**Hand-over after the customer visit**

The customer is an importer who supplies a large retail chain, and the chain reopens prices every year. He needs a foldable camera quadcopter for beginners who film gardens and holidays. It should come out of a bag, open by hand and fly.

- **Volume and price:** 100,000 a year at 26 euros ex works, then 3% less each year. Tooling and hand work both count.
- **Bag:** folded, with the blades still on, it must fit a pocket of 160 x 160 x 90 mm.
- **Mass:** no more than 180 g with its battery.
- **Flight:** 12 minutes of hover on a 3.7 V supply, at about 18 W. On a half-used battery, full throttle must still lift 1.3 times its weight.
- **Life:** 100 flights, in dry weather.
- **Camera:** live picture on a phone. The pilot tilts the view from level to straight down within 2 seconds.
- **Help for beginners:** it holds its place indoors with hands off the sticks, and notices walls on all four sides.
- **Hard landings:** 10 N upward on one foot must leave it fit to fly.
- **Battery:** comes out without tools, charges from a micro USB lead and passes IEC 62133-2.
- **Repairs:** buyers break blades, so a blade must change with one small screwdriver.
- **Guards:** he will sell propeller guards later. Leave a place for one at each rotor; we draw the guard to suit.

We would build it ourselves, as plastics moulders with a hand assembly line. The tool room wants moulds that simply open and shut wherever that is possible. The line has screwdrivers, glue and soldering irons, but no plastic welding.

## Design

### What the brief fixes

Twelve minutes at 18 W is 3.6 Wh. The specification carries a mass of 142 g, but my count by piece comes to about 163 g, so I size lift on the heavier figure: 0.163 x 9.81 = 1.6 N, or 0.4 N a rotor.

The hard load is the landing. A foot stands 63.5 mm from its arm's hinge, so 10 N gives 635 N mm there. Thrust, at a rated 0.8 N and 58 mm, gives only 46 N mm. The hinges decide the structure.

### Big rotors in a small pocket

| Choice | Taken | Rejected, and why |
|---|---|---|
| Frame | Four folding arms, 140 mm rotors | Fixed frame: four rotors in a 160 mm square are at most 80 mm across. Hover power grows about 140/80 = 1.75 times, to 31.5 W; 4.07 Wh then lasts 8 minutes |
| Folded arms | All at one height, side by side | Front arms above the rear ones: at most 30 mm narrower, since the hinge shoulders already span 108 mm, and it takes a second arm design and mould |
| Rotor drive | Brushless outrunner, blades directly on it | Geared brushed motor: cheaper to buy, but its brushes wear and every rotor needs a gear pair |
| Energy | One 1,100 mAh cell | A second cell in parallel: 163 + 27 = 190 g, over the limit |
| Camera tilt | Gear motor with slip clutch | Servo with position feedback: the pilot already sees the angle in the picture |

The rotors stand at x = ±85 and y = ±100 mm, which leaves 30 mm between neighbouring discs. Rear arms fold forward by 148° against the waist, and front arms fold back by 126° outside them. The folded pods clear each other by about 3 mm. One arm fits all four corners, which serves the price.

Folded, with the blades laid back along the arms, the aircraft is 138 mm wide. It is 142 mm long with the camera at its most forward tilt, and 78 mm high over the sensor's dome.

### A hinge that both shells carry

Each arm turns on an 8 mm boss of the lower shell, with 0.24 mm of play on the diameter. A 1.2 mm acetal washer on the boss holds the hub down with 0.1 mm of end play. A 6 mm post of the upper shell clamps that washer, drawn down by one screw from below. The foot load lifts the hub against the washer's rim and presses it on the far side of the thrust collar: 10 x (63.5 + 6.5) / (5.15 + 6.5) = 60 N at the washer. The post takes part of this into the upper shell.

A sprung plunger in the arm drops into a notch at each end of travel. The notches lie 2.5° past the stops, so the plunger presses the arm home. With 8 N of spring this gives 8 x tan 37.5° x 4.7 mm = 29 N mm before friction, and more as the plunger climbs. Against it stand 10.5 N mm of peak motor reaction, which pushes every arm toward folding, and about 6.5 N mm from the arm's own weight when the aircraft lies on its side.

### Lift and time from one cell

| | Needed | Available |
|---|---|---|
| Rotor, hover at 5,600 rpm | 5 N mm | 6 N mm rated |
| Rotor, 7,500 rpm | 5 x (7,500/5,600)² = 9 N mm | 10.5 N mm peak |
| Camera tilt | under 9 g x 10 mm = 0.9 N mm | 10 N mm rated |

The motors are bought 1503 outrunners of 2,750 rpm per volt, on two small ball bearings each. At 3.7 V I expect about 0.6 N a rotor: 4 x 0.6 / 1.6 = 1.5 times the weight.

The cell holds 1.1 x 3.7 = 4.07 Wh, so 18 W lasts 13.6 minutes at best. The pack slides in from the tail and latches in the floor. Inside it are a fuse, a protection switch, the charger and 0.9 mm of room for the cell to swell.

Blades swing freely on shoulder screws and straighten as they spin. One cross-head screw frees each blade.

### Seeing ahead, down and sideways

The tilt motor, 6 mm across, lies on the tilt axis inside the camera head. An O-ring between its hub and the left bearing drum slips at about 13 N mm, under the gearing's 20 N mm peak. At 60°/s, a quarter turn takes 1.5 s.

A second camera looks down through the belly to hold position, and a barometer holds height. The obstacle sensor sits on top because its four ports then look out about 4 mm above the highest blade edge.

### Pieces and processes

At this volume moulds pay for nearly everything. Walls are mostly 1.0 to 1.3 mm, with draft along each mould's opening.

| Pieces | Material | Process |
|---|---|---|
| Shells, belly cover, visor, tray, arms, arm covers, camera housing, bracket and drum caps, sensor and battery cases | ABS | injection moulded |
| Buttons, trims | ABS | moulded, plated |
| Hinge washers, plungers, clutch hub | acetal | moulded |
| Blades A and B | PA6 | moulded, one hand for each sense of rotation |
| Camera window, sensor dome | PC | moulded |
| Blade screws | C10C steel | cold headed, thread rolled; a dry nylon patch on the thread is planned but isn't in the model yet |
| Plunger springs | stainless steel 304 | coiled |
| Three circuit boards | FR4 | etched, reflowed |
| Barometer pad | foam | die-cut |

The visor, camera bracket and sensor case need slides or side pins. Motors, cell, cameras, video module, plugs and housing screws are bought.

### Wires through moving joints

Three wires from each motor run along the arm, round the post in the hollow hub, and into the shoulder. Folding unwinds them. The camera's four wires and the tilt motor's two leave through the right trunnion, which has a 4 mm bore. The sensor's lead has three-way plugs, so it can't be swapped with the four-way video lead beside it.

### Building and opening it

1. Screw the motors into the arms, lay in plungers and springs, and screw on the covers; build the camera, sensor and battery as units.
2. Screw camera and belly cover under the lower shell. Set the arms on their bosses and lay on the washers.
3. Fit battery plug, tray, video module and main board; solder the motor and supply wires and plug in the leads.
4. Stand the visor in the nose, lower the upper shell with its buttons and trims, and drive eight screws from below.
5. Clip on the sensor, slide in the battery and screw on the blades.

A new arm means opening the shells and unsoldering three wires. That is the price of having no plugs there.

### Check against the brief

| Target | Verdict |
|---|---|
| 26 euros, falling 3% a year | Not costed: bought parts, mouldings, hand work and a share of the tooling must be added up before we quote. Served by the common arm, moulded snaps and latch, and a tilt drive without feedback |
| 160 x 160 x 90 mm folded | Met: 142 x 138 x 78 mm |
| 180 g | To be weighed: about 163 g expected |
| 12 minutes at 18 W, 3.7 V | To be tested, on a cell with 100 charges behind it too: uses 88% of a new one |
| Lift of 1.3 on a half-used battery | To be tested: about 1.5 expected |
| 100 flights in dry weather | To be tested; the rotor motors have no brushes to wear |
| Live picture | Video module fitted; link to be tested |
| Tilt within 2 s | Met on the drive's rating: 1.5 s |
| Hands-off hover, walls on four sides | To be tested |
| 10 N on a foot | To be tested |
| Battery out without tools, micro USB | Met for removal: a thumb latch lets go at about 4 N. Charging to be tested |
| IEC 62133-2 | To be tested |
| Blade change | Met for the tool: one cross-head screw. A screw that works loose throws its blade, and liquid thread locker would need a fresh drop at each change. So each screw is to get a dry nylon patch on its thread, in place of the liquid locker that the model still names, and every spare blade is to come with a new screw; this adds a little to the price. Whether the patch stays tight in flight after a blade change is to be tested, and must be shown before release |
| Place for guards | Met: a keyed socket outside each pod |

Weak spots that stay open:
- A 10 N landing may bring small spots at the hinge post near the yield of ABS, and lift the foot by an estimated 2 to 4 mm. The stress there, with the screw's clamping and the boss's notches, must be worked out before release, and post and boss thickened if they yield.
- Lift falls as the cell empties. What is left at the 3.4 V warning must be measured, and the warning set higher if that is too little to land on.
- The clutch depends on 0.16 mm of O-ring squeeze, and the usual tolerance of the ring's cord is 0.08 mm either way. Even if grip only keeps step with squeeze, a thick ring slips at 13 x 0.24/0.16 = 19.5 N mm, too near the gearing's 20. So the bore must be widened or the rings sorted by cord, and its bore and the torque at which it slips need watching in production.

design.py (build123d, millimetres) builds the pieces and their assembly, and ends with product, the parts list, where each made piece names the folder of its shop programs. Its other words: bodies: what moves as one, the first standing still; joins: how the copies of a body hold; joints: a tree, each at 0 in the pose drawn; stops: copies that meet at the end of a range; followers: pushed along until they touch; springs: their two ends; cables: drawn only; order: each copy with the way it comes from, and how far; show: about six seconds of the product at work; limbs: a latch, tab or flap that bends as part of its piece; yearly: how many are made in a year; spec: the ratings, loads, sizes and flows of such a product; drives: what moves each axis; balances: it walks, flies, swims or balances. Part 1 of 3:

FILE: design.py
"""Folding camera quadcopter. The nose points to -y and the aircraft's left to +x; it stands on its legs at z = 0."""

import functools
import math
from bisect import bisect
from itertools import accumulate

from build123d import *


# ---------------------------------------------------------------- sizes
WALL, FLANK, THIN, DRAFT = 1.1, 1.3, 1.0, 1.0  # shell wall, the lower shell's sides and chin, wall of the belly and small housings, usual draft

# Frame. Corners go front left, front right, rear left, rear right.
ROTOR_X, ROTOR_Y, ARM_L, ARM_ANGLE = 85, 100, 58, 47
CORNERS = {"front left": (1, -1), "front right": (-1, -1), "rear left": (1, 1), "rear right": (-1, 1)}
FOLD = {-1: 126, 1: 148}  # front arms fold back, rear arms forward
SEAM, DECK, BELLY_Z = 41.5, 32.2, 19.3  # heights of the shells' seam, the shoulders' underside and the belly

# Upper shell: y, half width, crown height, fullness of the section
HULL = [(-73, 28.8, 44.2, 4.5), (-66, 29.4, 48.5, 4.5), (-58, 29.9, 52, 4.5), (-48, 30.3, 54.9, 4.5), (-36, 30.3, 56.7, 4.4), (-25, 29.7, 57.3, 4.1),
        (-16, 27.9, 57.3, 3.7), (-8, 24.1, 56.9, 3.2), (0, 23.6, 56.2, 2.8), (15, 23.6, 54.4, 2.9), (30, 23.6, 52.7, 3.1), (46, 23.6, 50.9, 3.3)]
WAIST, TAIL_Y, TAIL_FULLNESS = 23.6, 61, 2.9
NOSE = [(0, -71.1), (11, -69.8), (19.7, -66.1), (26.1, -61), (29.9, -54.5)]  # plan at the seam, from the middle outward
NOSE_LEAN = 11
VISOR_END, VISOR_LOW, VISOR_HIGH, VISOR_WALL = -59.8, 43.7, 48.2, 1.5  # its ends; its top edge in the middle and at the ends
VISOR_PEGS = [(7, -66), (-7, -66)]
LAMP_X, LAMP_Y, LAMP_Z = 19.8, -59, 43.6
SCOOP_Y, SCOOP_L, SCOOP_W, SCOOP_DEPTH, GRILLE_SLOTS, GRILLE_PITCH = -50.3, 13, 22, 1.5, 8, 2.6
SHOULDER_R, SHOULDER_L, SHOULDER_TAPER, SHOULDER_TOP, SHOULDER_RISE = 8.7, 50, 4, 45.1, 2.2
BUTTON_X, BUTTON_Y, BUTTON_D, BUTTON_TOP, BUTTON_COLLAR, BUTTON_RING = 11.8, 40.6, 8, 53.9, 47.5, 53.3
BUTTON_TRAVEL, BUTTON_LASH = 0.25, 0.4  # the lash over the flange keeps the shell from pressing the switch
RIBBED = (0, 36.5, 10.6, 7.8)  # trims: x, y, size across, size along
SIDE_TRIMS = [(side * 19, y, 6, 3.6) for side in (1, -1) for y in (23.6, 31.6)]
TRIM_T, TRIM_PEG = 1.3, 1.6

# Screws of the housings, thread-forming with a cross recess
SMALL, LARGE, PILOT, PILOT_DEPTH = 1.4, 1.7, 0.8, 4.5
SHELL_SCREW = (-33.5, 5.2)  # at the root of each shoulder: along it and toward its open side
TOWER_TOP = 38.5

# Lower shell and what it carries
BELLY_FRONT, BELLY_REAR, BELLY_HALF, BELLY_LEAN = -39.5, 52, 22.9, 8
COVER_END, COVER_TOP = 10.6, 26
CHIN = ((-52.5, DECK), (-60.5, 39.3))  # the underside rises to the nose
CHIN_TOP, BELLY_FLOOR = CHIN[1][1] + FLANK, BELLY_Z + THIN
WELL_HALF, WELL_REAR = 12.6, -45
BAY_HALF, SIDE_SCREW_X = 16.65, 18.9
COVER_SCREWS = [(side * 17.3, y) for y in (-32, -18) for side in (1, -1)]
TRAY_SCREWS = [(side * SIDE_SCREW_X, y) for y in (-12, 42) for side in (1, -1)]
TRAY_Z, TRAY_T, TRAY_FRONT, TRAY_REAR, TRAY_HALF = 35, 1.0, -21, 47, 21
BOARD_Z, BOARD_T, BOARD_FRONT, BOARD_REAR, BOARD_HALF = 39, 0.8, -27, 45, 16
BOARD_SCREWS = [(side * 12.5, y) for y in (-17.3, 32.5) for side in (1, -1)]
BOARD_STOPS = [(side * x, y) for x, y in ((13.9, BUTTON_Y + 2), (8.5, -12.5)) for side in (1, -1)]  # posts that catch a hard push on a key or plug
BOARD_FLOAT = 0.6  # the board stays this far from them
DAMPER_HOLE, DAMPER_UNDER, DAMPER_OVER, EYELET_D, EYELET_RIM = 3.2, 1.2, 1.0, 2, 0.3
PHASE_X, PHASE_Y, PHASE_PITCH = 14.2, {-1: -2.4, 1: 22.5}, 4.6  # solder holes of the motor wires
SOCKETS = {"lamps": (5, -12.5), "tilt": (-5, -12.5), "video": (0, 42), "sensor": (0, 36.6)}  # JST SH
LEAD_WAYS, SENSOR_WAYS = 4, 3  # 1 mm apart; the sensor's lead has a way less at both ends, so that it can't be swapped with the video lead beside it
BAROMETER, PAD, AERIAL = (0, 32.6), (7, 5, 3), (14.3, 14.2)  # the barometer looks down into a foam pad on the tray
CONTACT_Z, CONTACT_PITCH, SUPPLY_X, SUPPLY_Y = 29.8, 5, (0, 5), -24  # battery blades, and where their leads go into the main board
PLUG_HALF, PLUG_FRONT, PLUG_EAR, PLUG_PLAY = 5, -20.2, (6.5, -18, -16.6), 0.15  # the ears: out to x, from y, to y
FLOW_Y, FLOW_HALF, FLOW_Z = -28, 4.2, BELLY_FLOOR + 2.2
VIDEO_Y, VIDEO, VIDEO_SOCKETS = -52.5, (24, 15, 2.8), {"imager": (-6, 5.5), "flow": (6, 5.5)}  # the module lies on the chin, under the grille

# Arm, along x from its pivot
ARM_LOW, ARM_TOP, ARM_STEP, ARM_ROOT, ARM_TAPER = 33.5, 41.3, 0.7, 8.35, 3.2
CHANNEL_START, CHANNEL_ROOT, CHANNEL_TAPER = 4, 7.5, 2.3  # the flanks thicken toward the root, where a twist of the open channel strains them most
HUB_R, CUP_R, PIVOT_D, PIVOT_TOP, PIVOT_PLAY = 6.7, 5.4, 8, 37.7, 0.2
POST_D, POST_PILOT, POST_END, HINGE_SEAT, RETAINER_T = 6, 3.6, 36.8, 35.5, 1.2  # a post of the upper shell is screwed onto each pivot
# A sprung plunger in the arm drops into V notches of the pivot. These lie a little past the stops, so it presses the arm home.
NOTCH_R, NOTCH_FLANK, NOTCH_PAST = 2.75, 55, 2.5
DETENT_W, DETENT_Z, DETENT_GUIDE, DETENT_FREE, DETENT_TAIL = 3, 36.1, 10.3, 0.4, 11.9
SPRING_D, SPRING_WIRE, SPRING_COILS, SPRING_FREE, SPRING_FITTED = 3, 0.5, 10, 10.8, 8.5
SPRING_RIB_L, SPRING_RIB_T = 5, 1.0  # the rib over the spring, from its seat toward the hub
POD_R, POD_TOP, POD_FLOOR = 9.6, 46.8, 44.4
GUARD_R, GUARD_OFF, GUARD_TOP = 7.7, 5, 42.5  # socket for a propeller guard
LEG_OFF, LEG_TOP, LEG_TIP = 5.5, (7.1, 9.1), (5.1, 6.9)
ARM_SCREWS, ARM_BOSS_Z, SPIGOT_TOP = (25.6, 35.8, 46), 35.7, 40.5

# Motor: 1503 outrunner, and its blades
BELL_D, BELL_LOW, BELL_TOP, BLADE_R = 18, 47.7, 55, 5.2
STATOR_D, STATOR_Z, STATOR_H, TEETH, TOOTH_W, SHAFT_D = 14.8, 48, 3, 9, 1.3, 1.5
RING_WALL, RING_TOP, BELL_SPIGOT = 0.5, BELL_TOP - 0.6, 1.2  # the bell's bright rim is a steel ring on a spigot of its top
BASE_SPOKE_W, BASE_SPOKE_T, BASE_BOSS = 3.6, 1.2, 2.4
BEARING_D, BEARING_H, BEARING_Z = 4, 2, (POD_FLOOR + 0.4, 50.6)
MOTOR_PCD, MOTOR_SCREWS, WIRE_HOLE = 10, (90, 210, 330), (-5, 2.9)
EYE_D, EYE_LOW, EYE_TOP, PIN_D, PIN_HEAD_D, PIN_HEAD_H, PIN_SHOULDER, PIN_THREAD = 6.6, 57.6, 60.5, 2.8, 4.3, 1.1, 4.4, 2.8
PIN_RELIEF = 0.5  # counterbore for the run-out of the blade screw's thread
# Blade: radius from its pivot, leading edge (ahead, height), trailing edge (ahead, height), thickness
BLADE = [(1.8, 2.3, 59.3, -2.3, 58.7, 1.7), (5, 3.7, 59.7, -3.8, 58.1, 1.7), (9, 5.8, 60.4, -5.9, 56.9, 1.5), (15, 7.3, 61.4, -8.3, 55.7, 1.2), (22, 7.4, 61.2, -9.8, 55.1, 1.05),
         (32, 7.0, 59.9, -9.9, 54.9, 0.95), (44, 6.3, 58.6, -8.8, 54.9, 0.85), (56, 4.8, 57.5, -6.2, 55.2, 0.8), (65, 2.8, 56.8, -3.0, 55.8, 0.75)]
BLADE_EDGE, BLADE_CAMBER, BLADE_SWING = 0.6, 0.045, 128
ROTOR_POSE = {"front left": (-27, 57, 56), "front right": (-1, 79, 111), "rear left": (32, -31, -22), "rear right": (27, 4, 25)}

# Camera; the head lies about its tilt axis
TILT_Y, TILT_Z, TILT_POSE, TILT_RANGE = -57.5, 23.5, 8, 90
HEAD_FRONT, HEAD_BACK, HEAD_HALF, HEAD_CHIN, HEAD_TOP, HEAD_LOW = -10.4, 8.5, 11.9, 10, 15.2, -12.2
TRUNNION_D, TRUNNION_LEFT, TRUNNION_RIGHT, WIRE_BORE, THRUST_D, THRUST_X = 6, 15.5, 13.6, 4, 10, 12.2
STOP_LUG = (1.8, 1.8, 4.4)  # along the axis, thick, radius
DRUM_R, DRUM_IN, DRUM_OUT, DRUM_RING, DRUM_CAP, DRUM_SCREW_Z, DRUM_PEG_Z = 8.6, 12.3, 18.7, (7.4, 19.9), (5, 21.2), 5.1, -6.6
DRUM_X = (DRUM_IN + DRUM_OUT) / 2
WEB_REAR, WEB_LOW = 13.9, -3.6  # the lower corner of the webs behind each drum
BRACKET_T, BRACKET_REAR, BRACKET_SCREW_Y, WEB_GAP = 1.3, -39.9, -42.3, 3.8
CAMERA_LEAD_Y, CAMERA_LEAD_WAY = -48, (3.6, 6.5)  # the windows for the camera's leads pass a JST SH plug, 5 x 2.8
UPPER_WINDOW = [(1.3, 4.5), (8.6, 4.5), (9.8, 9.7), (8.6, 13.3), (1.3, 13.3)]
LOWER_WINDOW = [(-7.2, -8.3), (7.2, -8.3), (7.9, -0.6), (5.8, 2.6), (-5.8, 2.6), (-7.9, -0.6)]
LENSES = [(5.3, 8.9), (-5.3, 8.9), (0, -2.8)]
IMAGER_HALF, IMAGER_DEPTH, LENS_AIR = 3.5, 4, 0.3  # the lens holder, from the lens's front to its board, and the air before the lens
GEARMOTOR_D, GEARMOTOR_X, OUTPUT_D, OUTPUT_FLAT, OUTPUT_L = 6, (-9.9, 11.1), 2, 0.5, 2.8  # the stock 6 x 21 gear motor with its D shaft
# Slip clutch: an O-ring, squeezed 16% between a hub on that shaft and the left drum, lets go at about 0.013 N m, under the gearing's peak of 0.02.
CLUTCH_X, CLUTCH_D, CLUTCH_CORD = (11.4, 15.9, 17.4, 18.5), 4.5, 1  # the hub's sleeve, collar and journal

# Obstacle sensor, about its own middle
SENSOR_Y, SENSOR_SEAT, SENSOR_LOW, SENSOR_SEAM, SENSOR_TOP = -17.4, 57.5, 61.3, 67.7, 74.6
SENSOR_WALL, SENSOR_CEILING = 1.1, SENSOR_TOP - 1.3
SENSOR_L, SENSOR_W, CHEEK_W, SIDE_W, SIDE_L = 30, 20.2, 24.2, 26.4, 12.5
NECK_L, NECK_W, PANEL_RIM, PANEL_DEPTH = 25.6, 17, 1.0, 0.3
CLIP_Y, CLIP_W, CLIP_Z, CURB_H, CURB_T = 8, {-1: 6, 1: 4}, 53, 2.5, 1.5  # the front clip is wider, so the sensor fits one way only; a curb stands in its neck
BARB = [(0.5, 0.08), (1.1, -0.38)]  # a clip's holding face, out from CLIP_Y and up from CLIP_Z
RECEIVER, DOME_SEAT, SPRUE_PAD = (5.2, 3.6, 2.8), SENSOR_TOP - 0.5, (0, SENSOR_Y + 2.5)  # the upper shell is fed under the sensor
PORT_D, PORT_BORE, DOME_D, DOME_Y = 5.4, 3.3, 6.2, 1.5
SENSOR_SCREWS, SENSOR_BOARD_Z, SENSOR_BOARD_T = [(5.2, 5.2), (-5.2, -5.2)], 63.3, 0.8
SENSOR_BOARD, SENSOR_LEAD_Y = (SENSOR_W - 3, SENSOR_L - 3), -2.8
EMITTERS = [(0, 6.2), (90, 8.4), (180, 6.2), (270, 8.4)]  # direction, and where the leads go into the board

# Battery
PACK_HALF, PACK_FRONT, PACK_REAR, PACK_LOW, PACK_SEAM, PACK_TOP = 16.4, -14, 57.5, 20.5, 27.5, 34.7
PACK_LEAD_IN, PACK_LIFT = 1.5, 0.12  # the chamfers of its nose, and the play over its runners
CELL, CELL_Y, CELL_Z = (30, 52, 9), 25.5, 23.8  # 0.9 stays free over the cell, for its swelling
PACK_BOARD, PACK_BOARD_Y, PACK_PEGS, USB_X = (30, 11, 0.8), -7.3, [(12.8, -3.1), (-12.8, 3.4)], -9.5
CELL_TABS, CELL_TAB_Y = (-7.6, 3.2), PACK_BOARD_Y + 3.4  # plus and minus
LATCH_ROOT, LATCH_TIP, LATCH_W, LATCH_T, BARB_Y, BARB_H, LATCH_LIFT = 33, 53.5, 20, 1.3, 47, 0.85, 5.5


# ---------------------------------------------------------------- shared features
def tan(angle):
    return math.tan(math.radians(angle))


def polar(r, angle):
    return r * math.cos(math.radians(angle)), r * math.sin(math.radians(angle))


def peg(d, z0, z1, at=(0, 0), draft=DRAFT):
    """A round boss or core pin that is d across at z0 and narrows toward z1."""
    plane = Plane((*at, z0), z_dir=(0, 0, z1 - z0))
    return Solid.make_cone(d / 2, d / 2 - abs(z1 - z0) * tan(draft), abs(z1 - z0), plane) if draft else Solid.make_cylinder(d / 2, abs(z1 - z0), plane)


def rod(d, start, end, draft=0):
    """The same between two points."""
    way = Vector(end) - Vector(start)
    return Plane(start, z_dir=way).location * peg(d, 0, way.length, draft=draft)


def outline(points, r=0):
    """A closed polygon with corners of radius r."""
    face = Face(Wire.make_polygon(points))
    return (face.fillet_2d(r, face.vertices()) if r else face).outer_wire()


def oblong(x0, x1, y0, y1, z=0, r=0):
    return outline([(x0, y0, z), (x1, y0, z), (x1, y1, z), (x0, y1, z)], r)


def rib(x0, x1, y0, y1, z0, z1, draft=DRAFT, r=0):
    """A rib, pad or pocket that has its full size at z0 and narrows toward z1."""
    x0, x1, y0, y1, less = min(x0, x1), max(x0, x1), min(y0, y1), max(y0, y1), abs(z1 - z0) * tan(draft)
    if not draft:
        return Solid.extrude(Face(oblong(x0, x1, y0, y1, z0, r)), (0, 0, z1 - z0))
    return Solid.make_loft([oblong(x0, x1, y0, y1, z0, r), oblong(x0 + less, x1 - less, y0 + less, y1 - less, z1, r and max(r - less, 0.2))], ruled=True)


def drafted(plan, z0, z1, inset=0, draft=DRAFT):
    """A wall on plan(inset), which leans in from z0 to z1."""
    return Solid.make_loft([Pos(0, 0, z0) * plan(inset), Pos(0, 0, z1) * plan(inset + abs(z1 - z0) * tan(draft))], ruled=True)


def keyed(half):
    """The plan of a square with one corner cut off, which fits its pocket one way only."""
    def plan(inset):
        h, cut = half - inset, 1.4 - inset * (2 - math.sqrt(2))
        return outline([(-h, -h), (h, -h), (h, h - cut), (h - cut, h), (-h, h)])

    return plan


def across(points, x0, x1):
    """A side profile (y, z) run from x0 to x1."""
    return Solid.extrude(Face(Wire.make_polygon([(x0, y, z) for y, z in points])), (x1 - x0, 0, 0))


def between(rows, s):
    """The row at s, on curves that pass through the given rows and never overshoot them."""
    rates = [[(v - u) / (b[0] - a[0]) for u, v in zip(a, b)] for a, b in zip(rows, rows[1:])]
    slopes = [rates[0], *([2 * p * q / (p + q) if p * q > 0 else 0 for p, q in zip(a, b)] for a, b in zip(rates, rates[1:])), rates[-1]]
    k = min(max(bisect([row[0] for row in rows], s) - 1, 0), len(rows) - 2)
    h = rows[k + 1][0] - rows[k][0]
    t = (s - rows[k][0]) / h
    return [(1 + 2 * t) * (1 - t) ** 2 * a + t * (1 - t) ** 2 * h * p + t * t * (3 - 2 * t) * b + t * t * (t - 1) * h * q for a, b, p, q in zip(rows[k], rows[k + 1], slopes[k], slopes[k + 1])]


def pivot(corner):
    """Where an arm's hinge stands, with x along the open arm."""
    sx, sy = CORNERS[corner]
    dx, dy = polar(ARM_L, ARM_ANGLE)
    return Location((sx * (ROTOR_X - dx), sy * (ROTOR_Y - dy), 0), (0, 0, math.degrees(math.atan2(sy * dy, sx * dx))))


def hand(corner):
    """1 where the rotor turns anticlockwise from above; that arm folds clockwise."""
    return CORNERS[corner][0] * CORNERS[corner][1]


def spot(place, *point):
    return tuple((place * Pos(*point)).position)


SHELL_SCREW_SPOTS = [spot(pivot(c), SHELL_SCREW[0], -hand(c) * SHELL_SCREW[1], 0)[:2] for c in CORNERS]
PIVOT_SPOTS = [spot(pivot(c), 0, 0, 0)[:2] for c in CORNERS]
SPRING_SEAT = DETENT_TAIL + SPRING_FITTED
DETENT_NOSE = (NOTCH_R * math.sin(math.radians(NOTCH_FLANK)) + DETENT_W / 2) / math.sin(math.radians(NOTCH_FLANK - NOTCH_PAST))  # its centre, as it rests on one flank
DETENT_STROKE = (PIVOT_D + DETENT_W) / 2 - DETENT_NOSE
LATCH_STOP = PACK_LOW + LATCH_T + (LATCH_TIP - LATCH_ROOT) * math.sin(math.radians(LATCH_LIFT))
EMITTER_LAMP = Location((1.6, 0, SENSOR_SEAM - SENSOR_BOARD_Z - SENSOR_BOARD_T), (0, 90, 0))
IMAGER = Location((0, HEAD_FRONT + 2 * THIN + LENS_AIR, LENSES[2][1]), (90, 0, 0))


# ---------------------------------------------------------------- the skin of the body
def hull_rows(inset):
    """Sections from beyond the nose to the tail, inset from the skin: y, half width, height above the seam, fullness."""
    rows, first, last = [], HULL[0][0], HULL[-1][0]
    for k in range(35):
        y = first + (last - first) * k / 34
        (_, half, top, n), a, b = between(HULL, y), between(HULL, y - 0.5), between(HULL, y + 0.5)
        rows.append((y, half - inset * math.hypot(1, b[1] - a[1]), top - SEAM - inset * math.hypot(1, b[2] - a[2]), n))
    _, half, high, n = rows[-1]
    for f in (0.993, 0.96, 0.895, 0.8, 0.69, 0.56, 0.43, 0.29, 0.15):
        run = (TAIL_Y - inset - last) * (1 - f ** TAIL_FULLNESS) ** (1 / TAIL_FULLNESS)
        rows.append((last + run, half * f, (high - 0.11 * run) * f ** 0.7, n))
    return rows


def arch(y, half, high, n):
    """One section of the hull, closed along the seam."""
    lean, turns = min(tan(2.5) * high, 0.3 * half), [k * math.pi / 400 for k in range(401)]
    rise = [math.sin(t) ** (2 / n) if 0 < k < 400 else 0 for k, t in enumerate(turns)]
    fine = [Vector((half - lean * r) * math.copysign(abs(math.cos(t)) ** (2 / n), math.cos(t)), y, SEAM + high * r) for t, r in zip(turns, rise)]
    run = [0, *accumulate((b - a).length for a, b in zip(fine, fine[1:]))]
    spots = [(bisect(run, s := run[-1] * k / 18) - 1, s) for k in range(1, 18)]
    points = [fine[0], *(fine[i] + (fine[i + 1] - fine[i]) * ((s - run[i]) / (run[i + 1] - run[i])) for i, s in spots), fine[-1]]
    ways = [Vector(-tan(5), 0, way) * (run[-1] / 18) for way in (1, -1)]
    return Wire([Edge.make_spline(points, ways, parameters=list(range(19)), scale=False), Edge.make_line(fine[-1], fine[0])])


def crown(x, y):
    """Height of the hull's skin."""
    _, half, top, n = between(HULL, y)
    return SEAM + (top - SEAM) * (1 - (abs(x) / (half - 0.3)) ** n) ** (1 / n)


def moved_in(points, inset):
    """Points that run anticlockwise, each moved inward."""
    near = [(points[max(k - 1, 0)], points[min(k + 1, len(points) - 1)]) for k in range(len(points))]
    return [(x - inset * (b[1] - a[1]) / math.dist(a, b), y + inset * (b[0] - a[0]) / math.dist(a, b)) for (x, y), (a, b) in zip(points, near)]


def nose_plan(inset):
    side = [*NOSE, (32.5, -47), (34, -39)]
    points = moved_in([(-x, y) for x, y in side[:0:-1]] + side, inset)
    back = [points[-1], (40, TAIL_Y + 5), (-40, TAIL_Y + 5), points[0]]
    return Wire([Edge.make_spline([Vector(p) for p in points], parameters=list(range(len(points)))), *(Edge.make_line(a, b) for a, b in zip(back, back[1:]))])


def nose(inset):
    """All that lies behind the nose's leaning face."""
    return drafted(nose_plan, SEAM - 5, SEAM + 20, inset - 5 * tan(NOSE_LEAN), NOSE_LEAN)


def body_plan(inset):
    """The outline of the body at the seam."""
    side = [*NOSE, *((half, y) for y, half, _, _ in hull_rows(0) if y > NOSE[-1][1] + 2), (0, TAIL_Y)]
    marks = [0, *accumulate(math.dist(a, b) for a, b in zip(side, side[1:]))]
    points = moved_in([(-side[1][0], side[1][1]), *side, (-side[-2][0], side[-2][1])], inset)[1:-1]
    return Wire([Edge.make_spline([Vector(s * x, y) for x, y in points], [Vector(s, 0), Vector(-s, 0)], parameters=marks, scale=False) for s in (1, -1)])


def shoulder_plan(inset):
    r = SHOULDER_R - inset
    x, y = polar(r, 90 - SHOULDER_TAPER)
    far, wide = inset - SHOULDER_L, y + (SHOULDER_L - inset + x) * tan(SHOULDER_TAPER)
    corners = [(x, y), (far, wide), (far, -wide), (x, -y)]
    return Wire([Edge.make_three_point_arc((x, -y), (r, 0), (x, y)), *(Edge.make_line(a, b) for a, b in zip(corners, corners[1:]))])


def upper_shoulder(inset):
    """A low rounded plate that rises toward the body, with a shallow flute along it."""
    top = Plane((0, 0, SHOULDER_TOP - inset * 1.45), x_dir=(1, 0, -tan(SHOULDER_RISE)), z_dir=(tan(SHOULDER_RISE), 0, 1))
    with BuildPart() as plate:
        add(drafted(shoulder_plan, SEAM, SEAM + 8, inset, 4))
        split(bisect_by=top, keep=Keep.BOTTOM)
        fillet(plate.faces().sort_by(Axis.Z)[-1].edges().sort_by(Axis.X)[1:], 2.2 - inset)
        if not inset:
            with BuildSketch(top.offset(-0.3)):
                add(Face(outline([(0.5, -1.7), (0.5, 1.7), (-SHOULDER_L - 3, 4.2), (-SHOULDER_L - 3, -4.2)], 1.4)))
            extrude(amount=0.6, taper=-50, mode=Mode.SUBTRACT)
    return plate.part


def trim_plane(x, y, wide, long):
    """The sloping floor of a trim's pocket."""
    sx = (crown(x + wide / 2, y) - crown(x - wide / 2, y)) / wide
    sy = (crown(x, y + long / 2) - crown(x, y - long / 2)) / long
    return sx, sy, crown(x, y) + 0.15 - TRIM_T


TRIM_SLOPES = {"ribbed": trim_plane(*RIBBED)[:2], "side": (trim_plane(*SIDE_TRIMS[1])[0], 0)}


def sloping(wide, long, slopes, z, high, r=0):
    """An upright block whose floor and top slope, with its floor's middle at z."""
    corners = [(sx * wide / 2, sy * long / 2) for sx, sy in ((-1, -1), (1, -1), (1, 1), (-1, 1))]
    return Solid.extrude(Face(outline([(x, y, z + slopes[0] * x + slopes[1] * y) for x, y in corners], r)), (0, 0, high))


def trim_place(trim):
    return Location((*trim[:2], trim_plane(*trim)[2]), (0, 0, 180 * (trim[0] < 0)))


def trim_pocket(trim, inset):
    more = 0.2 + 1.7 * inset
    return trim_place(trim) * sloping(trim[2] + more, trim[3] + more, TRIM_SLOPES["side" if trim[0] else "ribbed"], -inset, 5)


def scoop(inset):
    """The shallow ramp in the bonnet, which ends in a grille."""
    rear, front = crown(0, SCOOP_Y) - SCOOP_DEPTH - inset, crown(0, SCOOP_Y - SCOOP_L) - inset
    floors = []
    for up, more in ((0, inset * 0.8), (4, inset * 0.8 + 1.4)):
        edge = [(SCOOP_W / 2 + more, SCOOP_Y + more, rear + up), (SCOOP_W / 2 - 1.2 + more, SCOOP_Y - SCOOP_L - 3, front + up - 3 * (rear - front) / SCOOP_L)]
        floors.append(Wire.make_polygon([*edge, *((-x, y, z) for x, y, z in edge[::-1])]))
    return Solid.make_loft(floors, ruled=True)


@functools.cache
def upper_form(inset):
    """The solid form of the upper shell; with an inset, the room inside it."""
    with BuildPart() as form:
        add(Solid.make_loft([arch(*row) for row in hull_rows(inset)]))
        add(nose(inset), mode=Mode.INTERSECT)
        add([pivot(c) * upper_shoulder(inset) for c in CORNERS])
        add([scoop(inset), *(trim_pocket(trim, inset) for trim in (RIBBED, *SIDE_TRIMS))], mode=Mode.SUBTRACT)
    return form.part


def visor_notch(gap=0):
    """What the visor takes of the nose."""
    slope, low = (VISOR_HIGH - VISOR_LOW) / (VISOR_END - NOSE[0][1]), CHIN[1][1]
    return across([(VISOR_END + 0.2 - gap, low), (VISOR_END + 0.4 - gap, SEAM), (VISOR_END - gap, VISOR_HIGH - gap), (VISOR_END - 15, VISOR_HIGH - 15 * slope - gap), (VISOR_END - 15, low)], -34, 34)


def belly(inset):
    with BuildPart() as tub:
        rim = DECK + 2 * WALL
        more = (rim - DECK) * tan(BELLY_LEAN) - inset
        with BuildSketch(Plane.XY.offset(rim)):
            with Locations((0, (BELLY_FRONT + BELLY_REAR) / 2)):
                RectangleRounded(2 * (BELLY_HALF + more), BELLY_REAR - BELLY_FRONT + 2 * more, 5 + more)
        extrude(amount=BELLY_Z + inset - rim, taper=BELLY_LEAN)
        fillet(tub.faces().sort_by(Axis.Z)[0].edges(), 2.5 - inset)
        split(bisect_by=Plane.XY.offset(DECK + inset + 0.3), keep=Keep.BOTTOM)
    return tub.part


@functools.cache
def lower_form(inset):
    """The solid form of the lower shell with the belly cover; with an inset, the room inside them."""
    (y0, z0), (y1, z1) = CHIN
    thick = inset * FLANK / WALL
    with BuildPart() as form:
        add(drafted(body_plan, SEAM, DECK + inset, thick, 1.5))
        add(across([(2 * y0 - y1 + thick / 2, 2 * z0 - z1 + thick), (y1 + thick / 2, z1 + thick), (-80, z1 + thick), (-80, 2 * z0 - z1)], -40, 40), mode=Mode.SUBTRACT)
        add(rib(-WELL_HALF - thick, WELL_HALF + thick, -80, WELL_REAR + thick, DECK - 1, z1 + thick), mode=Mode.SUBTRACT)
        add([pivot(c) * drafted(shoulder_plan, SEAM, DECK + inset, inset, 1.5) for c in CORNERS])
        add(belly(inset * THIN / WALL))
    return form.part


def cover_zone(gap=0):
    """What the belly cover takes of the belly."""
    return across([(COVER_END - gap + 0.5, COVER_TOP - 10), (COVER_END - gap, COVER_TOP), (BELLY_FRONT - 2, COVER_TOP), (BELLY_FRONT - 2, COVER_TOP - 10)], -26, 26)


def fork_end(corner):
    """Where, along a lower shoulder, the folded arm's flank meets the wall."""
    turn, ends = math.radians(FOLD[CORNERS[corner][1]]), []
    for z in (ARM_LOW, ARM_TOP):
        wall = SHOULDER_R - (SEAM - z) * tan(1.5)
        flank = ARM_ROOT - (z - ARM_LOW) * tan(DRAFT) + ARM_STEP * tan(ARM_TAPER)
        a, b = tan(ARM_TAPER) * math.cos(turn) - math.sin(turn), math.cos(turn) + tan(ARM_TAPER) * math.sin(turn)
        ends.append((flank - b * wall) / (a - b * tan(SHOULDER_TAPER)) + (z - ARM_LOW) * tan(DRAFT))
    return min(ends) - 0.05


def fork(corner):
    """Opens a lower shoulder for its arm: the wall's two ends are the arm's stops."""
    def plan(inset):
        end = fork_end(corner) + inset
        points = [(ARM_STEP - 0.02 + inset, -12), (12, -12), (12, 13), (end, 13), (end, 6.5), (ARM_STEP - 0.02 + inset, 6.5)]
        return Wire.make_polygon([(u, -hand(corner) * v) for u, v in points])

    return pivot(corner) * drafted(plan, DECK + WALL, SEAM + 1, 0, -DRAFT)


def notch():
    """A V in the pivot, along x."""
    def plan(inset):
        apex = NOTCH_R + inset / math.sin(math.radians(NOTCH_FLANK))
        return Wire.make_polygon([(apex, 0), *((apex + x, y) for x, y in (polar(2.5, -NOTCH_FLANK), polar(2.5, NOTCH_FLANK)))])

    return drafted(plan, ARM_LOW, PIVOT_TOP, 0.015, -0.5)


def bay_mouth():
    return rib(-BAY_HALF, BAY_HALF, BELLY_REAR - 7, BELLY_REAR + 0.8, PACK_LOW, TRAY_Z + 1, -0.5)


def tail_notch():
    return rib(-BAY_HALF - 0.1, BAY_HALF + 0.1, BELLY_REAR, TAIL_Y + 3, DECK - 2, TRAY_Z, 0)


# ---------------------------------------------------------------- body
def make_upper_shell():
    lips = [(side * (WAIST - FLANK - 0.1), y) for side in (1, -1) for y in (-1, 5, 11)]
    with BuildPart() as room:  # what hangs from the ceiling: screw bosses, button collars, pads for the sensor's clips, ribs
        add(upper_form(WALL))
        add([*(peg(4.1, 58, SEAM, at, 0.7) for at in SHELL_SCREW_SPOTS), *(peg(POST_D + 2 * 4 * tan(DRAFT), SEAM + 4, SEAM, at) for at in PIVOT_SPOTS),
             *(peg(BUTTON_D + 2.8, 54, BUTTON_COLLAR, (x, BUTTON_Y)) for x in (BUTTON_X, -BUTTON_X)),
             *(rib(-w / 2 - 1.4, w / 2 + 1.4, SENSOR_Y + s * (CLIP_Y - 2.6), SENSOR_Y + s * (CLIP_Y + 2), 60, CLIP_Z) for s, w in CLIP_W.items()),
             *(rib(x - math.copysign(1.8, x), x + math.copysign(1, x), y - 0.75, y + 0.75, 52, SEAM, 0.5) for x, y in lips)], mode=Mode.SUBTRACT)
    with BuildPart() as shell:
        add(upper_form(0))
        with BuildSketch(Plane.XY.offset(SENSOR_SEAT)):
            with Locations((0, SENSOR_Y)):
                SlotOverall(NECK_L + 0.4, NECK_W + 0.4, rotation=90)
        extrude(amount=-1.1)
        with BuildSketch(Plane.XY.offset(SENSOR_SEAT)):  # the curb in the sensor's neck takes a push from the side
            with Locations((0, SENSOR_Y)):
                SlotOverall(NECK_L - 2 * SENSOR_WALL - 0.2, NECK_W - 2 * SENSOR_WALL - 0.2, rotation=90)
        extrude(amount=CURB_H, taper=DRAFT)
        chamfer(shell.faces().sort_by(Axis.Z)[-1].edges(), 0.3)
        with BuildSketch(Plane.XY.offset(SENSOR_SEAT)):
            with Locations((0, SENSOR_Y)):
                SlotOverall(NECK_L - 2 * (SENSOR_WALL + CURB_T), NECK_W - 2 * (SENSOR_WALL + CURB_T), rotation=90)
        extrude(amount=CURB_H + 0.5, taper=-DRAFT, mode=Mode.SUBTRACT)
        add(peg(3.6, SENSOR_SEAT, SENSOR_SEAT + CURB_H, SPRUE_PAD))
        add([peg(BUTTON_D + 2.8, BUTTON_COLLAR + 1, BUTTON_RING, (x, BUTTON_Y)) for x in (BUTTON_X, -BUTTON_X)])  # rings round the buttons
        add([room.part, visor_notch()], mode=Mode.SUBTRACT)
        # Each post clamps a retainer on its pivot and stands in both by a pilot, so that both shells carry the arm
        for at in PIVOT_SPOTS:
            add([peg(POST_D, SEAM, PIVOT_TOP + RETAINER_T, at), peg(POST_PILOT, PIVOT_TOP + RETAINER_T, POST_END + 0.3, at, 0.5), peg(POST_PILOT - 0.03, POST_END + 0.3, POST_END, at, 40)])
        add([peg(PILOT * LARGE + 0.04, POST_END, HINGE_SEAT + 7.8, at, 0.5) for at in PIVOT_SPOTS], mode=Mode.SUBTRACT)
        # Below the seam the bosses meet the towers, and the ribs locate the shells
        add([*(peg(3.5, SEAM, TOWER_TOP, at) for at in SHELL_SCREW_SPOTS), *(rib(x - math.copysign(1.7, x), x, y - 0.65, y + 0.65, SEAM, SEAM - 1.5, 2) for x, y in lips)])
        add([*upper_openings(), *(peg(PILOT * LARGE + 0.04, TOWER_TOP, TOWER_TOP + 5.7, at, 0.5) for at in SHELL_SCREW_SPOTS)], mode=Mode.SUBTRACT)
    return shell.part


def upper_openings():
    """Buttons, grille, trim pegs, and the sensor's clips and lead."""
    return [*(peg(BUTTON_D + 0.35, BUTTON_COLLAR - 0.5, 55, (x, BUTTON_Y), -0.5) for x in (BUTTON_X, -BUTTON_X)),
            *(rib(x - 0.6, x + 0.6, SCOOP_Y - 0.9, SCOOP_Y + 0.45, 50, 56, -0.5) for x in ((k - (GRILLE_SLOTS - 1) / 2) * GRILLE_PITCH for k in range(GRILLE_SLOTS))),
            *(peg(TRIM_PEG + 0.15, 46.5, 53, (trim[0] + dx, trim[1]), 0) for trim in (RIBBED, *SIDE_TRIMS) for dx in ((0,) if trim[0] else (-3, 3))),
            *(rib(-w / 2 - 0.15, w / 2 + 0.15, SENSOR_Y + s * (CLIP_Y - 1.4), SENSOR_Y + s * (CLIP_Y + 0.56), SENSOR_SEAT, CLIP_Z - 0.5, -0.5) for s, w in CLIP_W.items()),
            Pos(0, SENSOR_Y, 0) * lead_window(55, SENSOR_SEAT)]


def lead_window(z0, z1):
    """Lets the sensor's plug through."""
    return rib(-3.25, 3.25, SENSOR_LEAD_Y - 1.9, SENSOR_LEAD_Y + 1.9, z0, z1, 0)


def camera_lead_window(y, z0, z1):
    wide, long = CAMERA_LEAD_WAY
    return rib(-DRUM_X - wide / 2, -DRUM_X + wide / 2, y - long / 2, y + long / 2, z0, z1, 0, 0.5)


def make_lower_shell():
    floor, flange = DECK + WALL, COVER_TOP + WALL
    with BuildPart() as room:
        add(lower_form(WALL))
        with BuildPart(mode=Mode.SUBTRACT):  # the flange that the belly cover is screwed to
            add(rib(-26, 26, BELLY_FRONT - 1, COVER_END - 0.6, BELLY_Z, flange, -DRAFT))
            add([rib(-BAY_HALF, BAY_HALF, *ends, BELLY_Z, flange + 1, 0) for ends in ((BELLY_FRONT + 4.5, PLUG_FRONT), (PACK_FRONT, COVER_END + 2))], mode=Mode.SUBTRACT)
        with BuildPart(mode=Mode.SUBTRACT):  # a bulkhead stops the battery, and holds the plug by its ears
            (ear, ahead, behind), side = PLUG_EAR, PLUG_HALF + PLUG_PLAY
            for s in (1, -1):
                add([rib(s * side, s * 24, PACK_FRONT - 1.4, PACK_FRONT, flange, DECK + WALL, 0.5), rib(s * side, s * (ear + 1.65), ahead - 1.65, PACK_FRONT, flange, TRAY_Z, 0.5)])
            add(rib(-ear - PLUG_PLAY, ear + PLUG_PLAY, ahead - PLUG_PLAY, behind + PLUG_PLAY, flange, TRAY_Z + 1, -0.5), mode=Mode.SUBTRACT)
        add([peg(3.6, BELLY_Z if y > COVER_END else COVER_TOP, TRAY_Z, (x, y), 0.6) for x, y in TRAY_SCREWS], mode=Mode.SUBTRACT)
        add([rib(s * BAY_HALF, s * 24, y - 0.75, y + 0.75, BELLY_Z if y > COVER_END else COVER_TOP, TRAY_Z, 0.5) for s in (1, -1) for y in (TRAY_SCREWS[0][1], 20, TRAY_SCREWS[2][1])], mode=Mode.SUBTRACT)
        # Bulkheads back the stops of the folded arms, and the battery runs on two skids and a sill
        add([pivot(c) * rib(fork_end(c) - 1.65, fork_end(c) - 0.05, hand(c) * 1.7, -hand(c) * 12, DECK, SEAM, 0.5) for c in CORNERS], mode=Mode.SUBTRACT)
        add([rib(x - 0.75, x + 0.75, COVER_END + 2, BARB_Y + 1, BELLY_Z, PACK_LOW, 0) for x in (12.5, -12.5)], mode=Mode.SUBTRACT)
        add(rib(-BELLY_HALF, BELLY_HALF, BARB_Y - 9, BELLY_REAR, BELLY_Z, PACK_LOW, 0), mode=Mode.SUBTRACT)
    with BuildPart() as shell:
        add(lower_form(0))
        add(room.part, mode=Mode.SUBTRACT)
        add([cover_zone(), bay_mouth(), tail_notch(), visor_notch() - nose(VISOR_WALL + 0.1), Pos(0, 0, FLANK) * visor_notch(), *map(fork, CORNERS)], mode=Mode.SUBTRACT)
        # Pivots on thrust collars, with their notches, the sockets of the upper shell's posts and sunk screw seats
        for place in map(pivot, CORNERS):
            add(place * peg(2 * HUB_R - 0.4, floor, ARM_LOW))
            add(place * peg(PIVOT_D, ARM_LOW, PIVOT_TOP, draft=0.5))
            chamfer(shell.edges(Select.LAST).sort_by(Axis.Z)[-1], 0.3)
        add([pivot(c) * Rot(0, 0, -hand(c) * turn) * notch() for c, (_, end) in CORNERS.items() for turn in (-NOTCH_PAST, FOLD[end] + NOTCH_PAST)], mode=Mode.SUBTRACT)
        for at in PIVOT_SPOTS:
            add([peg(POST_PILOT + 0.1, PIVOT_TOP, POST_END - 0.1, at, 0.5), peg(LARGE + 0.2, HINGE_SEAT, POST_END, at, 0), peg(3.7, DECK, HINGE_SEAT, at)], mode=Mode.SUBTRACT)
        # Sunk towers for the shell screws, bosses for the camera bracket and the belly cover, pegs for the visor
        add([peg(5.8, floor, TOWER_TOP, at) for at in SHELL_SCREW_SPOTS])
        add([*(peg(3.6, floor, DECK + PILOT_DEPTH + WALL, (x, BRACKET_SCREW_Y)) for x in (DRUM_X, -DRUM_X)), *(peg(3.8, COVER_TOP, COVER_TOP + PILOT_DEPTH + WALL, at) for at in COVER_SCREWS)])
        add([peg(1.6, CHIN_TOP, CHIN_TOP + 1.3, at, 3) for at in VISOR_PEGS])
        add([peg(3.8, DECK, TOWER_TOP - WALL, at) for at in SHELL_SCREW_SPOTS], mode=Mode.SUBTRACT)
        add([peg(LARGE + 0.2, TOWER_TOP - WALL, TOWER_TOP, at, 0) for at in SHELL_SCREW_SPOTS], mode=Mode.SUBTRACT)
        add([peg(PILOT * SMALL + 0.03, DECK, DECK + PILOT_DEPTH, (x, BRACKET_SCREW_Y), 0.5) for x in (DRUM_X, -DRUM_X)], mode=Mode.SUBTRACT)
        add([peg(PILOT * SMALL + 0.03, TRAY_Z, TRAY_Z - PILOT_DEPTH, at, 0.5) for at in TRAY_SCREWS], mode=Mode.SUBTRACT)
        add([peg(PILOT * SMALL + 0.03, COVER_TOP, COVER_TOP + PILOT_DEPTH, at, 0.5) for at in COVER_SCREWS], mode=Mode.SUBTRACT)
        add(camera_lead_window(CAMERA_LEAD_Y, DECK, floor), mode=Mode.SUBTRACT)
        add(rib(-4.3, 4.3, BARB_Y - 3.2, BARB_Y + 0.3, BELLY_Z, PACK_LOW, 0), mode=Mode.SUBTRACT)  # the battery's latch catches here
    return shell.part

def make_belly_cover():
    floor = BELLY_FLOOR
    with BuildPart() as room:
        add(belly(THIN))
        add([peg(5.7, BELLY_Z, COVER_TOP + 1, at, 0.7) for at in COVER_SCREWS], mode=Mode.SUBTRACT)  # sunk towers
        add([rib(x, math.copysign(24, x), y - 2.2, y + 2.2, BELLY_Z, COVER_TOP + 1, 0.7) for x, y in COVER_SCREWS], mode=Mode.SUBTRACT)
    with BuildPart() as cover:
        add(belly(0))
        add(room.part, mode=Mode.SUBTRACT)
        add(cover_zone(0.15), mode=Mode.INTERSECT)
        add([hole for at in COVER_SCREWS for hole in (peg(3.2, BELLY_Z - 0.1, COVER_TOP - WALL, at, 0.7), peg(SMALL + 0.2, COVER_TOP - WALL, COVER_TOP, at, 0))], mode=Mode.SUBTRACT)
        with Locations((0, FLOW_Y)):  # a keyed pocket squares the flow camera to the airframe
            add(drafted(keyed(FLOW_HALF), floor, FLOW_Z + 1.5, -1.1))
            add([drafted(keyed(FLOW_HALF), FLOW_Z, FLOW_Z + 2, -0.06, -DRAFT), drafted(keyed(FLOW_HALF), floor, FLOW_Z, 0.6, -DRAFT), peg(5.3, BELLY_Z, floor, draft=0)], mode=Mode.SUBTRACT)
        with BuildSketch(Plane.XY.offset(BELLY_Z)):  # cooling slots
            with Locations((9.5, FLOW_Y), (-9.5, FLOW_Y)), GridLocations(3, 1, 3, 1):
                SlotOverall(11, 1.4, rotation=90)
        extrude(amount=THIN, mode=Mode.SUBTRACT)
    return cover.part


def make_visor():
    lamps, floor = (LAMP_X, -LAMP_X), CHIN_TOP
    with BuildPart() as visor:
        add(nose(0))
        add(visor_notch(0.08), mode=Mode.INTERSECT)
        add(nose(VISOR_WALL), mode=Mode.SUBTRACT)
        with BuildPart():  # a tongue that drops over two pegs, and sleeves for 3 mm lamps
            add(Rot(-90, 0, 0) * rib(-10, 10, -floor - 1.15, -floor, NOSE[0][1], VISOR_PEGS[0][1] + 2, 0.55))
            add([rod(5.4, (x, LAMP_Y - 9, LAMP_Z), (x, LAMP_Y, LAMP_Z), 0.6) for x in lamps])
            add(nose(VISOR_WALL - 0.3), mode=Mode.INTERSECT)
        add([*visor_holes(), *(rod(3.25, (x, LAMP_Y, LAMP_Z), (x, LAMP_Y - 4.3, LAMP_Z), 0.5) for x in lamps)], mode=Mode.SUBTRACT)
        with BuildPart(mode=Mode.SUBTRACT):  # oval bezels
            with BuildSketch(Plane.XZ.offset(-LAMP_Y)):
                with Locations([(x, LAMP_Z) for x in lamps]):
                    Ellipse(3.9, 2.4)
                    Ellipse(2.5, 1.7, mode=Mode.SUBTRACT)
            extrude(amount=12)
            add(nose(0.55), mode=Mode.SUBTRACT)
        with BuildSketch(Plane.XZ.offset(3.5 - LAMP_Y)):
            with Locations([(x, LAMP_Z) for x in lamps]):
                Ellipse(1.45, 1.2)
        extrude(amount=8, mode=Mode.SUBTRACT)
    return visor.part


def visor_holes():
    return [peg(1.8, CHIN_TOP, SEAM + 0.5, at, 0) for at in VISOR_PEGS]


def make_button():
    with BuildPart() as button:
        r, rim, stem = BUTTON_D / 2, BUTTON_COLLAR - BUTTON_LASH, BOARD_Z + BOARD_T + 1.6
        with BuildSketch(Plane.XZ):
            Polygon((0, stem), (1.05, stem), (1.2, BUTTON_TOP - 1.4), (r - 1.4, BUTTON_TOP - 1.4), (r - 1.05, BUTTON_TOP - 1.8), (r - 0.95, rim - THIN), (r + 0.75, rim - THIN), (r + 0.75, rim),
                    (r + 0.04, rim), (r - 0.04, BUTTON_TOP - 0.9), (r - 0.7, BUTTON_TOP), (r - 1, BUTTON_TOP), (r - 1.3, BUTTON_TOP - 0.25), (0, BUTTON_TOP - 0.25), align=None)
        revolve(axis=Axis.Z)
    return button.part


def make_ribbed_trim():
    _, _, wide, long = RIBBED
    with BuildPart() as trim:
        add(sloping(wide, long, TRIM_SLOPES["ribbed"], 0, TRIM_T, 0.4))
        add([Pos(2.05 * k, 0) * sloping(1.1, long - 0.6, TRIM_SLOPES["ribbed"], 0.5, TRIM_T) for k in range(-2, 3)])
        add([peg(TRIM_PEG, 0.5, -1.8, (x, 0), 0) for x in (-3, 3)])
    return trim.part


def make_side_trim():
    _, _, wide, long = SIDE_TRIMS[0]
    with BuildPart() as trim:
        add(sloping(wide, long, TRIM_SLOPES["side"], 0, TRIM_T, 0.3))
        add(peg(TRIM_PEG, 0.65, -1.9, draft=0))
    return trim.part


def make_tray():
    top, seat = TRAY_Z + TRAY_T, BOARD_Z - DAMPER_UNDER
    with BuildPart() as tray:
        with BuildSketch(Plane.XY.offset(TRAY_Z)):
            with Locations((0, (TRAY_FRONT + TRAY_REAR) / 2)):
                RectangleRounded(2 * BOARD_HALF - 1, TRAY_REAR - TRAY_FRONT, 2)
            with Locations([(0, y) for _, y in TRAY_SCREWS[::2]]):
                RectangleRounded(2 * TRAY_HALF, 6, 2)
            with Locations((0, 11)), GridLocations(9.6, 9.6, 3, 4):
                Circle(4.1, mode=Mode.SUBTRACT)
            with Locations((0, 40.8)), GridLocations(8.2, 1, 3, 1):
                SlotOverall(9.4, 6.8, rotation=90, mode=Mode.SUBTRACT)
            with Locations((0, -12)):
                SlotOverall(12, 5.6, mode=Mode.SUBTRACT)
            with Locations(TRAY_SCREWS):
                Circle(SMALL / 2 + 0.1, mode=Mode.SUBTRACT)
        extrude(amount=TRAY_T)
        add([peg(3.6, top, seat, at) for at in BOARD_SCREWS])
        add([peg(2.2, top, BOARD_Z - BOARD_FLOAT, at) for at in BOARD_STOPS])
        add([peg(PILOT * SMALL + 0.03, seat, TRAY_Z, at, 0.5) for at in BOARD_SCREWS], mode=Mode.SUBTRACT)
    return tray.part


def make_main_board():
    with BuildPart() as board:
        with BuildSketch():
            with Locations((0, (BOARD_FRONT + BOARD_REAR) / 2)):
                RectangleRounded(2 * BOARD_HALF, BOARD_REAR - BOARD_FRONT, 2)
            with Locations(BOARD_SCREWS):
                Circle(DAMPER_HOLE / 2, mode=Mode.SUBTRACT)
        extrude(amount=BOARD_T)
    return board.part


def make_damper():
    with BuildPart() as damper:
        with BuildSketch(Plane.XZ):
            bore, neck, rim = EYELET_D / 2, DAMPER_HOLE / 2, DAMPER_HOLE / 2 + 0.7
            Polygon((bore, -DAMPER_UNDER), (rim, -DAMPER_UNDER), (rim, 0), (neck, 0), (neck, BOARD_T), (rim, BOARD_T), (rim, BOARD_T + DAMPER_OVER), (bore, BOARD_T + DAMPER_OVER), align=None)
        revolve(axis=Axis.Z)
    return damper.part


def make_eyelet():
    """Stands in a damper, so that the screw clamps metal and the rubber keeps a set squeeze."""
    top = BOARD_T + DAMPER_OVER
    with BuildPart() as eyelet:
        add([peg(EYELET_D, -DAMPER_UNDER, top, draft=0), peg(4, top, top + EYELET_RIM, draft=0)])
        Hole(SMALL / 2 + 0.1)
    return eyelet.part


def make_barometer_pad():
    """Its adhesive is on the tray's side only: the bare open cells lie on the barometer's vent."""
    with BuildPart() as pad:
        with BuildSketch():
            RectangleRounded(*PAD[:2], 1)
        extrude(amount=PAD[2])
    return pad.part


# ---------------------------------------------------------------- arms
def beam_plan(inset, start=ARM_STEP, root=ARM_ROOT, taper=ARM_TAPER):
    start, end = start + inset, ARM_L - 3
    half = [root - (u - ARM_STEP) * tan(taper) - inset for u in (start, end)]
    return Wire.make_polygon([(start, -half[0]), (end, -half[1]), (end, half[1]), (start, half[0])])


def channel_plan(inset, start=CHANNEL_START):
    return beam_plan(inset, start, CHANNEL_ROOT, CHANNEL_TAPER)


def guard_plan(inset):
    """The pod with the guard socket on its outside."""
    angle = math.degrees(math.acos((POD_R - GUARD_R) / GUARD_OFF))
    (ax, ay), (bx, by) = polar(POD_R - inset, angle), polar(GUARD_R - inset, angle)
    ax, bx = ax + ARM_L, bx + ARM_L + GUARD_OFF
    return Wire([Edge.make_three_point_arc((ax, ay), (ARM_L - POD_R + inset, 0), (ax, -ay)), Edge.make_line((ax, -ay), (bx, -by)),
                 Edge.make_three_point_arc((bx, -by), (ARM_L + GUARD_OFF + GUARD_R - inset, 0), (bx, by)), Edge.make_line((bx, by), (ax, ay))])


def arm_room():
    """The channel and the pod's hollow, open below."""
    with BuildPart() as room:
        add(drafted(channel_plan, ARM_LOW, ARM_TOP - WALL, THIN))
        add(peg(2 * HUB_R, ARM_TOP, ARM_LOW - 1, draft=0.5), mode=Mode.SUBTRACT)
        add(peg(2 * (POD_R - WALL), ARM_LOW, POD_FLOOR - 1.2, (ARM_L, 0)))
        add(drafted(guard_plan, ARM_LOW, ARM_LOW + THIN, THIN, 0))
    return room.part


def hub_cup():
    """The hollow hub, open above, with a slot for the wires."""
    with BuildPart() as cup:
        add(peg(2 * CUP_R, PIVOT_TOP - 0.1, ARM_TOP + 1, draft=-0.5))
        add(rib(CUP_R - 1, HUB_R + 1.3, -1.55, 1.55, PIVOT_TOP + 1.3, ARM_TOP + 1, -0.5))
    return cup.part


def guard_slot():
    with BuildPart() as slot:
        add(drafted(guard_plan, GUARD_TOP + 0.5, ARM_LOW + THIN, THIN, 0.5))
        add(rib(ARM_L, ARM_L + 15, -4.9, 4.9, GUARD_TOP + 0.5, ARM_LOW + THIN), mode=Mode.INTERSECT)
        add(peg(2 * POD_R - 0.04, ARM_LOW, POD_TOP, (ARM_L, 0)), mode=Mode.SUBTRACT)
    return slot.part


def make_arm():
    motor = (ARM_L, 0)
    with BuildPart() as arm:
        add(drafted(beam_plan, ARM_LOW, ARM_TOP))
        chamfer(arm.faces().sort_by(Axis.Z)[-1].edges().sort_by(SortBy.LENGTH)[-2:], 0.3)
        add(peg(2 * HUB_R, ARM_LOW, ARM_TOP, draft=0.5))
        add(drafted(guard_plan, ARM_LOW, GUARD_TOP, 0.02))
        add(peg(2 * POD_R, ARM_LOW, POD_TOP, motor))
        add([guard_slot(), rib(ARM_L + POD_R + 1, ARM_L + 15, -2.3, 2.3, GUARD_TOP - 1.4, GUARD_TOP + 1, 0)], mode=Mode.SUBTRACT)
        add(rib(ARM_L + POD_R - 0.8, ARM_L + POD_R + 0.5, -1.6, 1.6, ARM_LOW + THIN, POD_TOP - 1.8, 0.6))  # key for the guard
        add(arm_room(), mode=Mode.SUBTRACT)
        add(peg(PIVOT_D + PIVOT_PLAY + 0.04, ARM_LOW, PIVOT_TOP, draft=0.5), mode=Mode.SUBTRACT)
        chamfer(arm.edges(Select.LAST).filter_by(GeomType.CIRCLE).sort_by(Axis.Z)[0], 0.3)
        with BuildSketch(Plane.XY.offset(ARM_TOP)):  # flute along the top
            with Locations((ARM_L / 2, 0)):
                SlotOverall(22, 2.8)
        extrude(amount=-0.2, mode=Mode.SUBTRACT)
        # Motor seat: M1.6 on a 10 mm circle, a relief for the shaft's clip, a hole for the wires
        add(peg(2 * (POD_R - 1.25), POD_FLOOR, POD_TOP, motor, 0), mode=Mode.SUBTRACT)
        with BuildSketch(Plane((*motor, POD_FLOOR))):
            Circle(2.2)
            with Locations([polar(MOTOR_PCD / 2, angle) for angle in MOTOR_SCREWS]):
                Circle(0.9)
            with Locations(WIRE_HOLE):
                Circle(1.5)
        extrude(amount=-1.2, mode=Mode.SUBTRACT)
        # The plunger's window and guides, and the spring's seat, which leans on the first boss
        ceiling, half = ARM_TOP - WALL, DETENT_W / 2 + 0.1
        add([rib(HUB_R - 1.2, DETENT_GUIDE, -half - 1.2, half + 1.2, ceiling, ARM_LOW + THIN + 0.1, 0.5), rib(SPRING_SEAT - 1.5, SPRING_SEAT + 1.3, -half - 1.2, half + 1.2, ceiling, ARM_LOW + THIN + 0.1, 0.5),
             rib(SPRING_SEAT, ARM_SCREWS[0], -0.6, 0.6, ceiling, ARM_BOSS_Z + 0.2, 0.5)])
        add([rib(PIVOT_D / 2 - 1, SPRING_SEAT, -half, half, PIVOT_TOP, ARM_LOW, -0.5), rib(HUB_R, SPRING_SEAT, -half + 0.02, half - 0.02, ceiling, PIVOT_TOP, -0.5), hub_cup()], mode=Mode.SUBTRACT)
        # A rib above and the cover below keep the spring in line with the plunger
        add(rib(SPRING_SEAT - SPRING_RIB_L, SPRING_SEAT + 0.5, -SPRING_RIB_T / 2, SPRING_RIB_T / 2, ceiling, DETENT_Z + SPRING_D / 2 + 0.1, 0.5))
        # Bosses for the cover
        add([peg(3.2, ARM_TOP - WALL, ARM_BOSS_Z, (u, 0)) for u in ARM_SCREWS])
        add([peg(PILOT * SMALL + 0.03, ARM_BOSS_Z, ARM_BOSS_Z + PILOT_DEPTH, (u, 0), 0.5) for u in ARM_SCREWS], mode=Mode.SUBTRACT)
    return arm.part


def leg(inset, top):
    """The tapering leg; with an inset, the core in it."""
    sections = []
    for z in (inset, top):
        deep, wide = (a + (b - a) * z / ARM_LOW - 2 * inset for a, b in zip(LEG_TIP, LEG_TOP))
        sections.append(oblong(ARM_L + LEG_OFF - deep / 2, ARM_L + LEG_OFF + deep / 2, -wide / 2, wide / 2, z, 0.42 * deep))
    return Solid.make_loft(sections, ruled=True)


def spigot():
    """The leg goes on into the pod, between two curved cheeks, so that the pod's bore takes a knock on the foot."""
    top, motor, bore = ARM_LOW + THIN, (ARM_L, 0), 2 * (POD_R - WALL) - 0.25
    with BuildPart() as cheeks:
        add(peg(bore, top, SPIGOT_TOP, motor))
        add(peg(bore - 2.5, SPIGOT_TOP, top, motor, 0.5), mode=Mode.SUBTRACT)
        add(rib(ARM_L + LEG_OFF - LEG_TOP[0] / 2 - 0.6, ARM_L + 12, -LEG_TOP[1] / 2 - 0.7, LEG_TOP[1] / 2 + 0.7, top, SPIGOT_TOP, 0.5, 3))
        add(peg(bore, top, SPIGOT_TOP, motor), mode=Mode.INTERSECT)
        add(rib(ARM_L - 5.4, ARM_L + 6.2, -10, 10, top, SPIGOT_TOP), mode=Mode.INTERSECT)
    return cheeks.part


def make_arm_cover():
    top, inset = ARM_LOW + THIN, THIN + 0.12
    with BuildPart() as cover:
        add(leg(0, ARM_LOW))
        fillet(cover.faces().sort_by(Axis.Z)[0].edges(), 0.6)
        with BuildSketch(Plane.XY.offset(ARM_LOW)):
            add(Face(channel_plan(inset, HUB_R - THIN + 0.1)))
            add(Face(guard_plan(inset)))
        extrude(amount=THIN)
        add(spigot())
        add(leg(THIN, SPIGOT_TOP), mode=Mode.SUBTRACT)
        add([peg(5.1, top, ARM_BOSS_Z, (u, 0), 3) for u in ARM_SCREWS])  # the screws are sunk
        with Locations([Plane((u, 0, ARM_LOW), z_dir=(0, 0, -1)) for u in ARM_SCREWS]):
            CounterBoreHole(SMALL / 2 + 0.1, 1.55, ARM_BOSS_Z - THIN - ARM_LOW, 3)
    return cover.part


def make_retainer():
    """A washer, clamped between the pivot and the upper shell's post, that holds the hub down."""
    with BuildPart() as retainer:
        with BuildSketch():
            Circle(CUP_R - 0.25)
            Circle(POST_PILOT / 2 + 0.1, mode=Mode.SUBTRACT)
        extrude(amount=RETAINER_T)
    return retainer.part


def make_detent():
    """A round-nosed plunger along x. Its collar keeps it in the loose arm, and a pip centres the spring."""
    r, collar = DETENT_W / 2, DETENT_GUIDE + DETENT_FREE
    with BuildPart() as detent:
        with BuildSketch():
            with Locations((DETENT_NOSE, 0)):
                Circle(r)
                Rectangle(DETENT_TAIL - DETENT_NOSE, DETENT_W, align=(Align.MIN, Align.CENTER))
            with Locations((collar, 0)):
                Rectangle(DETENT_TAIL - collar, DETENT_W + 2, align=(Align.MIN, Align.CENTER))
        extrude(amount=r - 0.1, both=True)
        tip = DETENT_NOSE - r
        add(Rot(0, 0, -90) * across([(tip, 0.8 - r), (tip, -r), (tip + 0.8, -r)], -r, r), mode=Mode.SUBTRACT)  # lead-in over the pivot
        add(rod(SPRING_D - 2 * SPRING_WIRE - 0.2, (DETENT_TAIL, 0, 0), (DETENT_TAIL + 1.2, 0, 0), 5))
    return detent.part


def make_detent_spring():
    """The room that the coils take, as fitted."""
    with BuildPart() as spring:
        with BuildSketch():
            Circle(SPRING_D / 2)
            Circle(SPRING_D / 2 - SPRING_WIRE, mode=Mode.SUBTRACT)
        extrude(amount=SPRING_FITTED)
    return spring.part
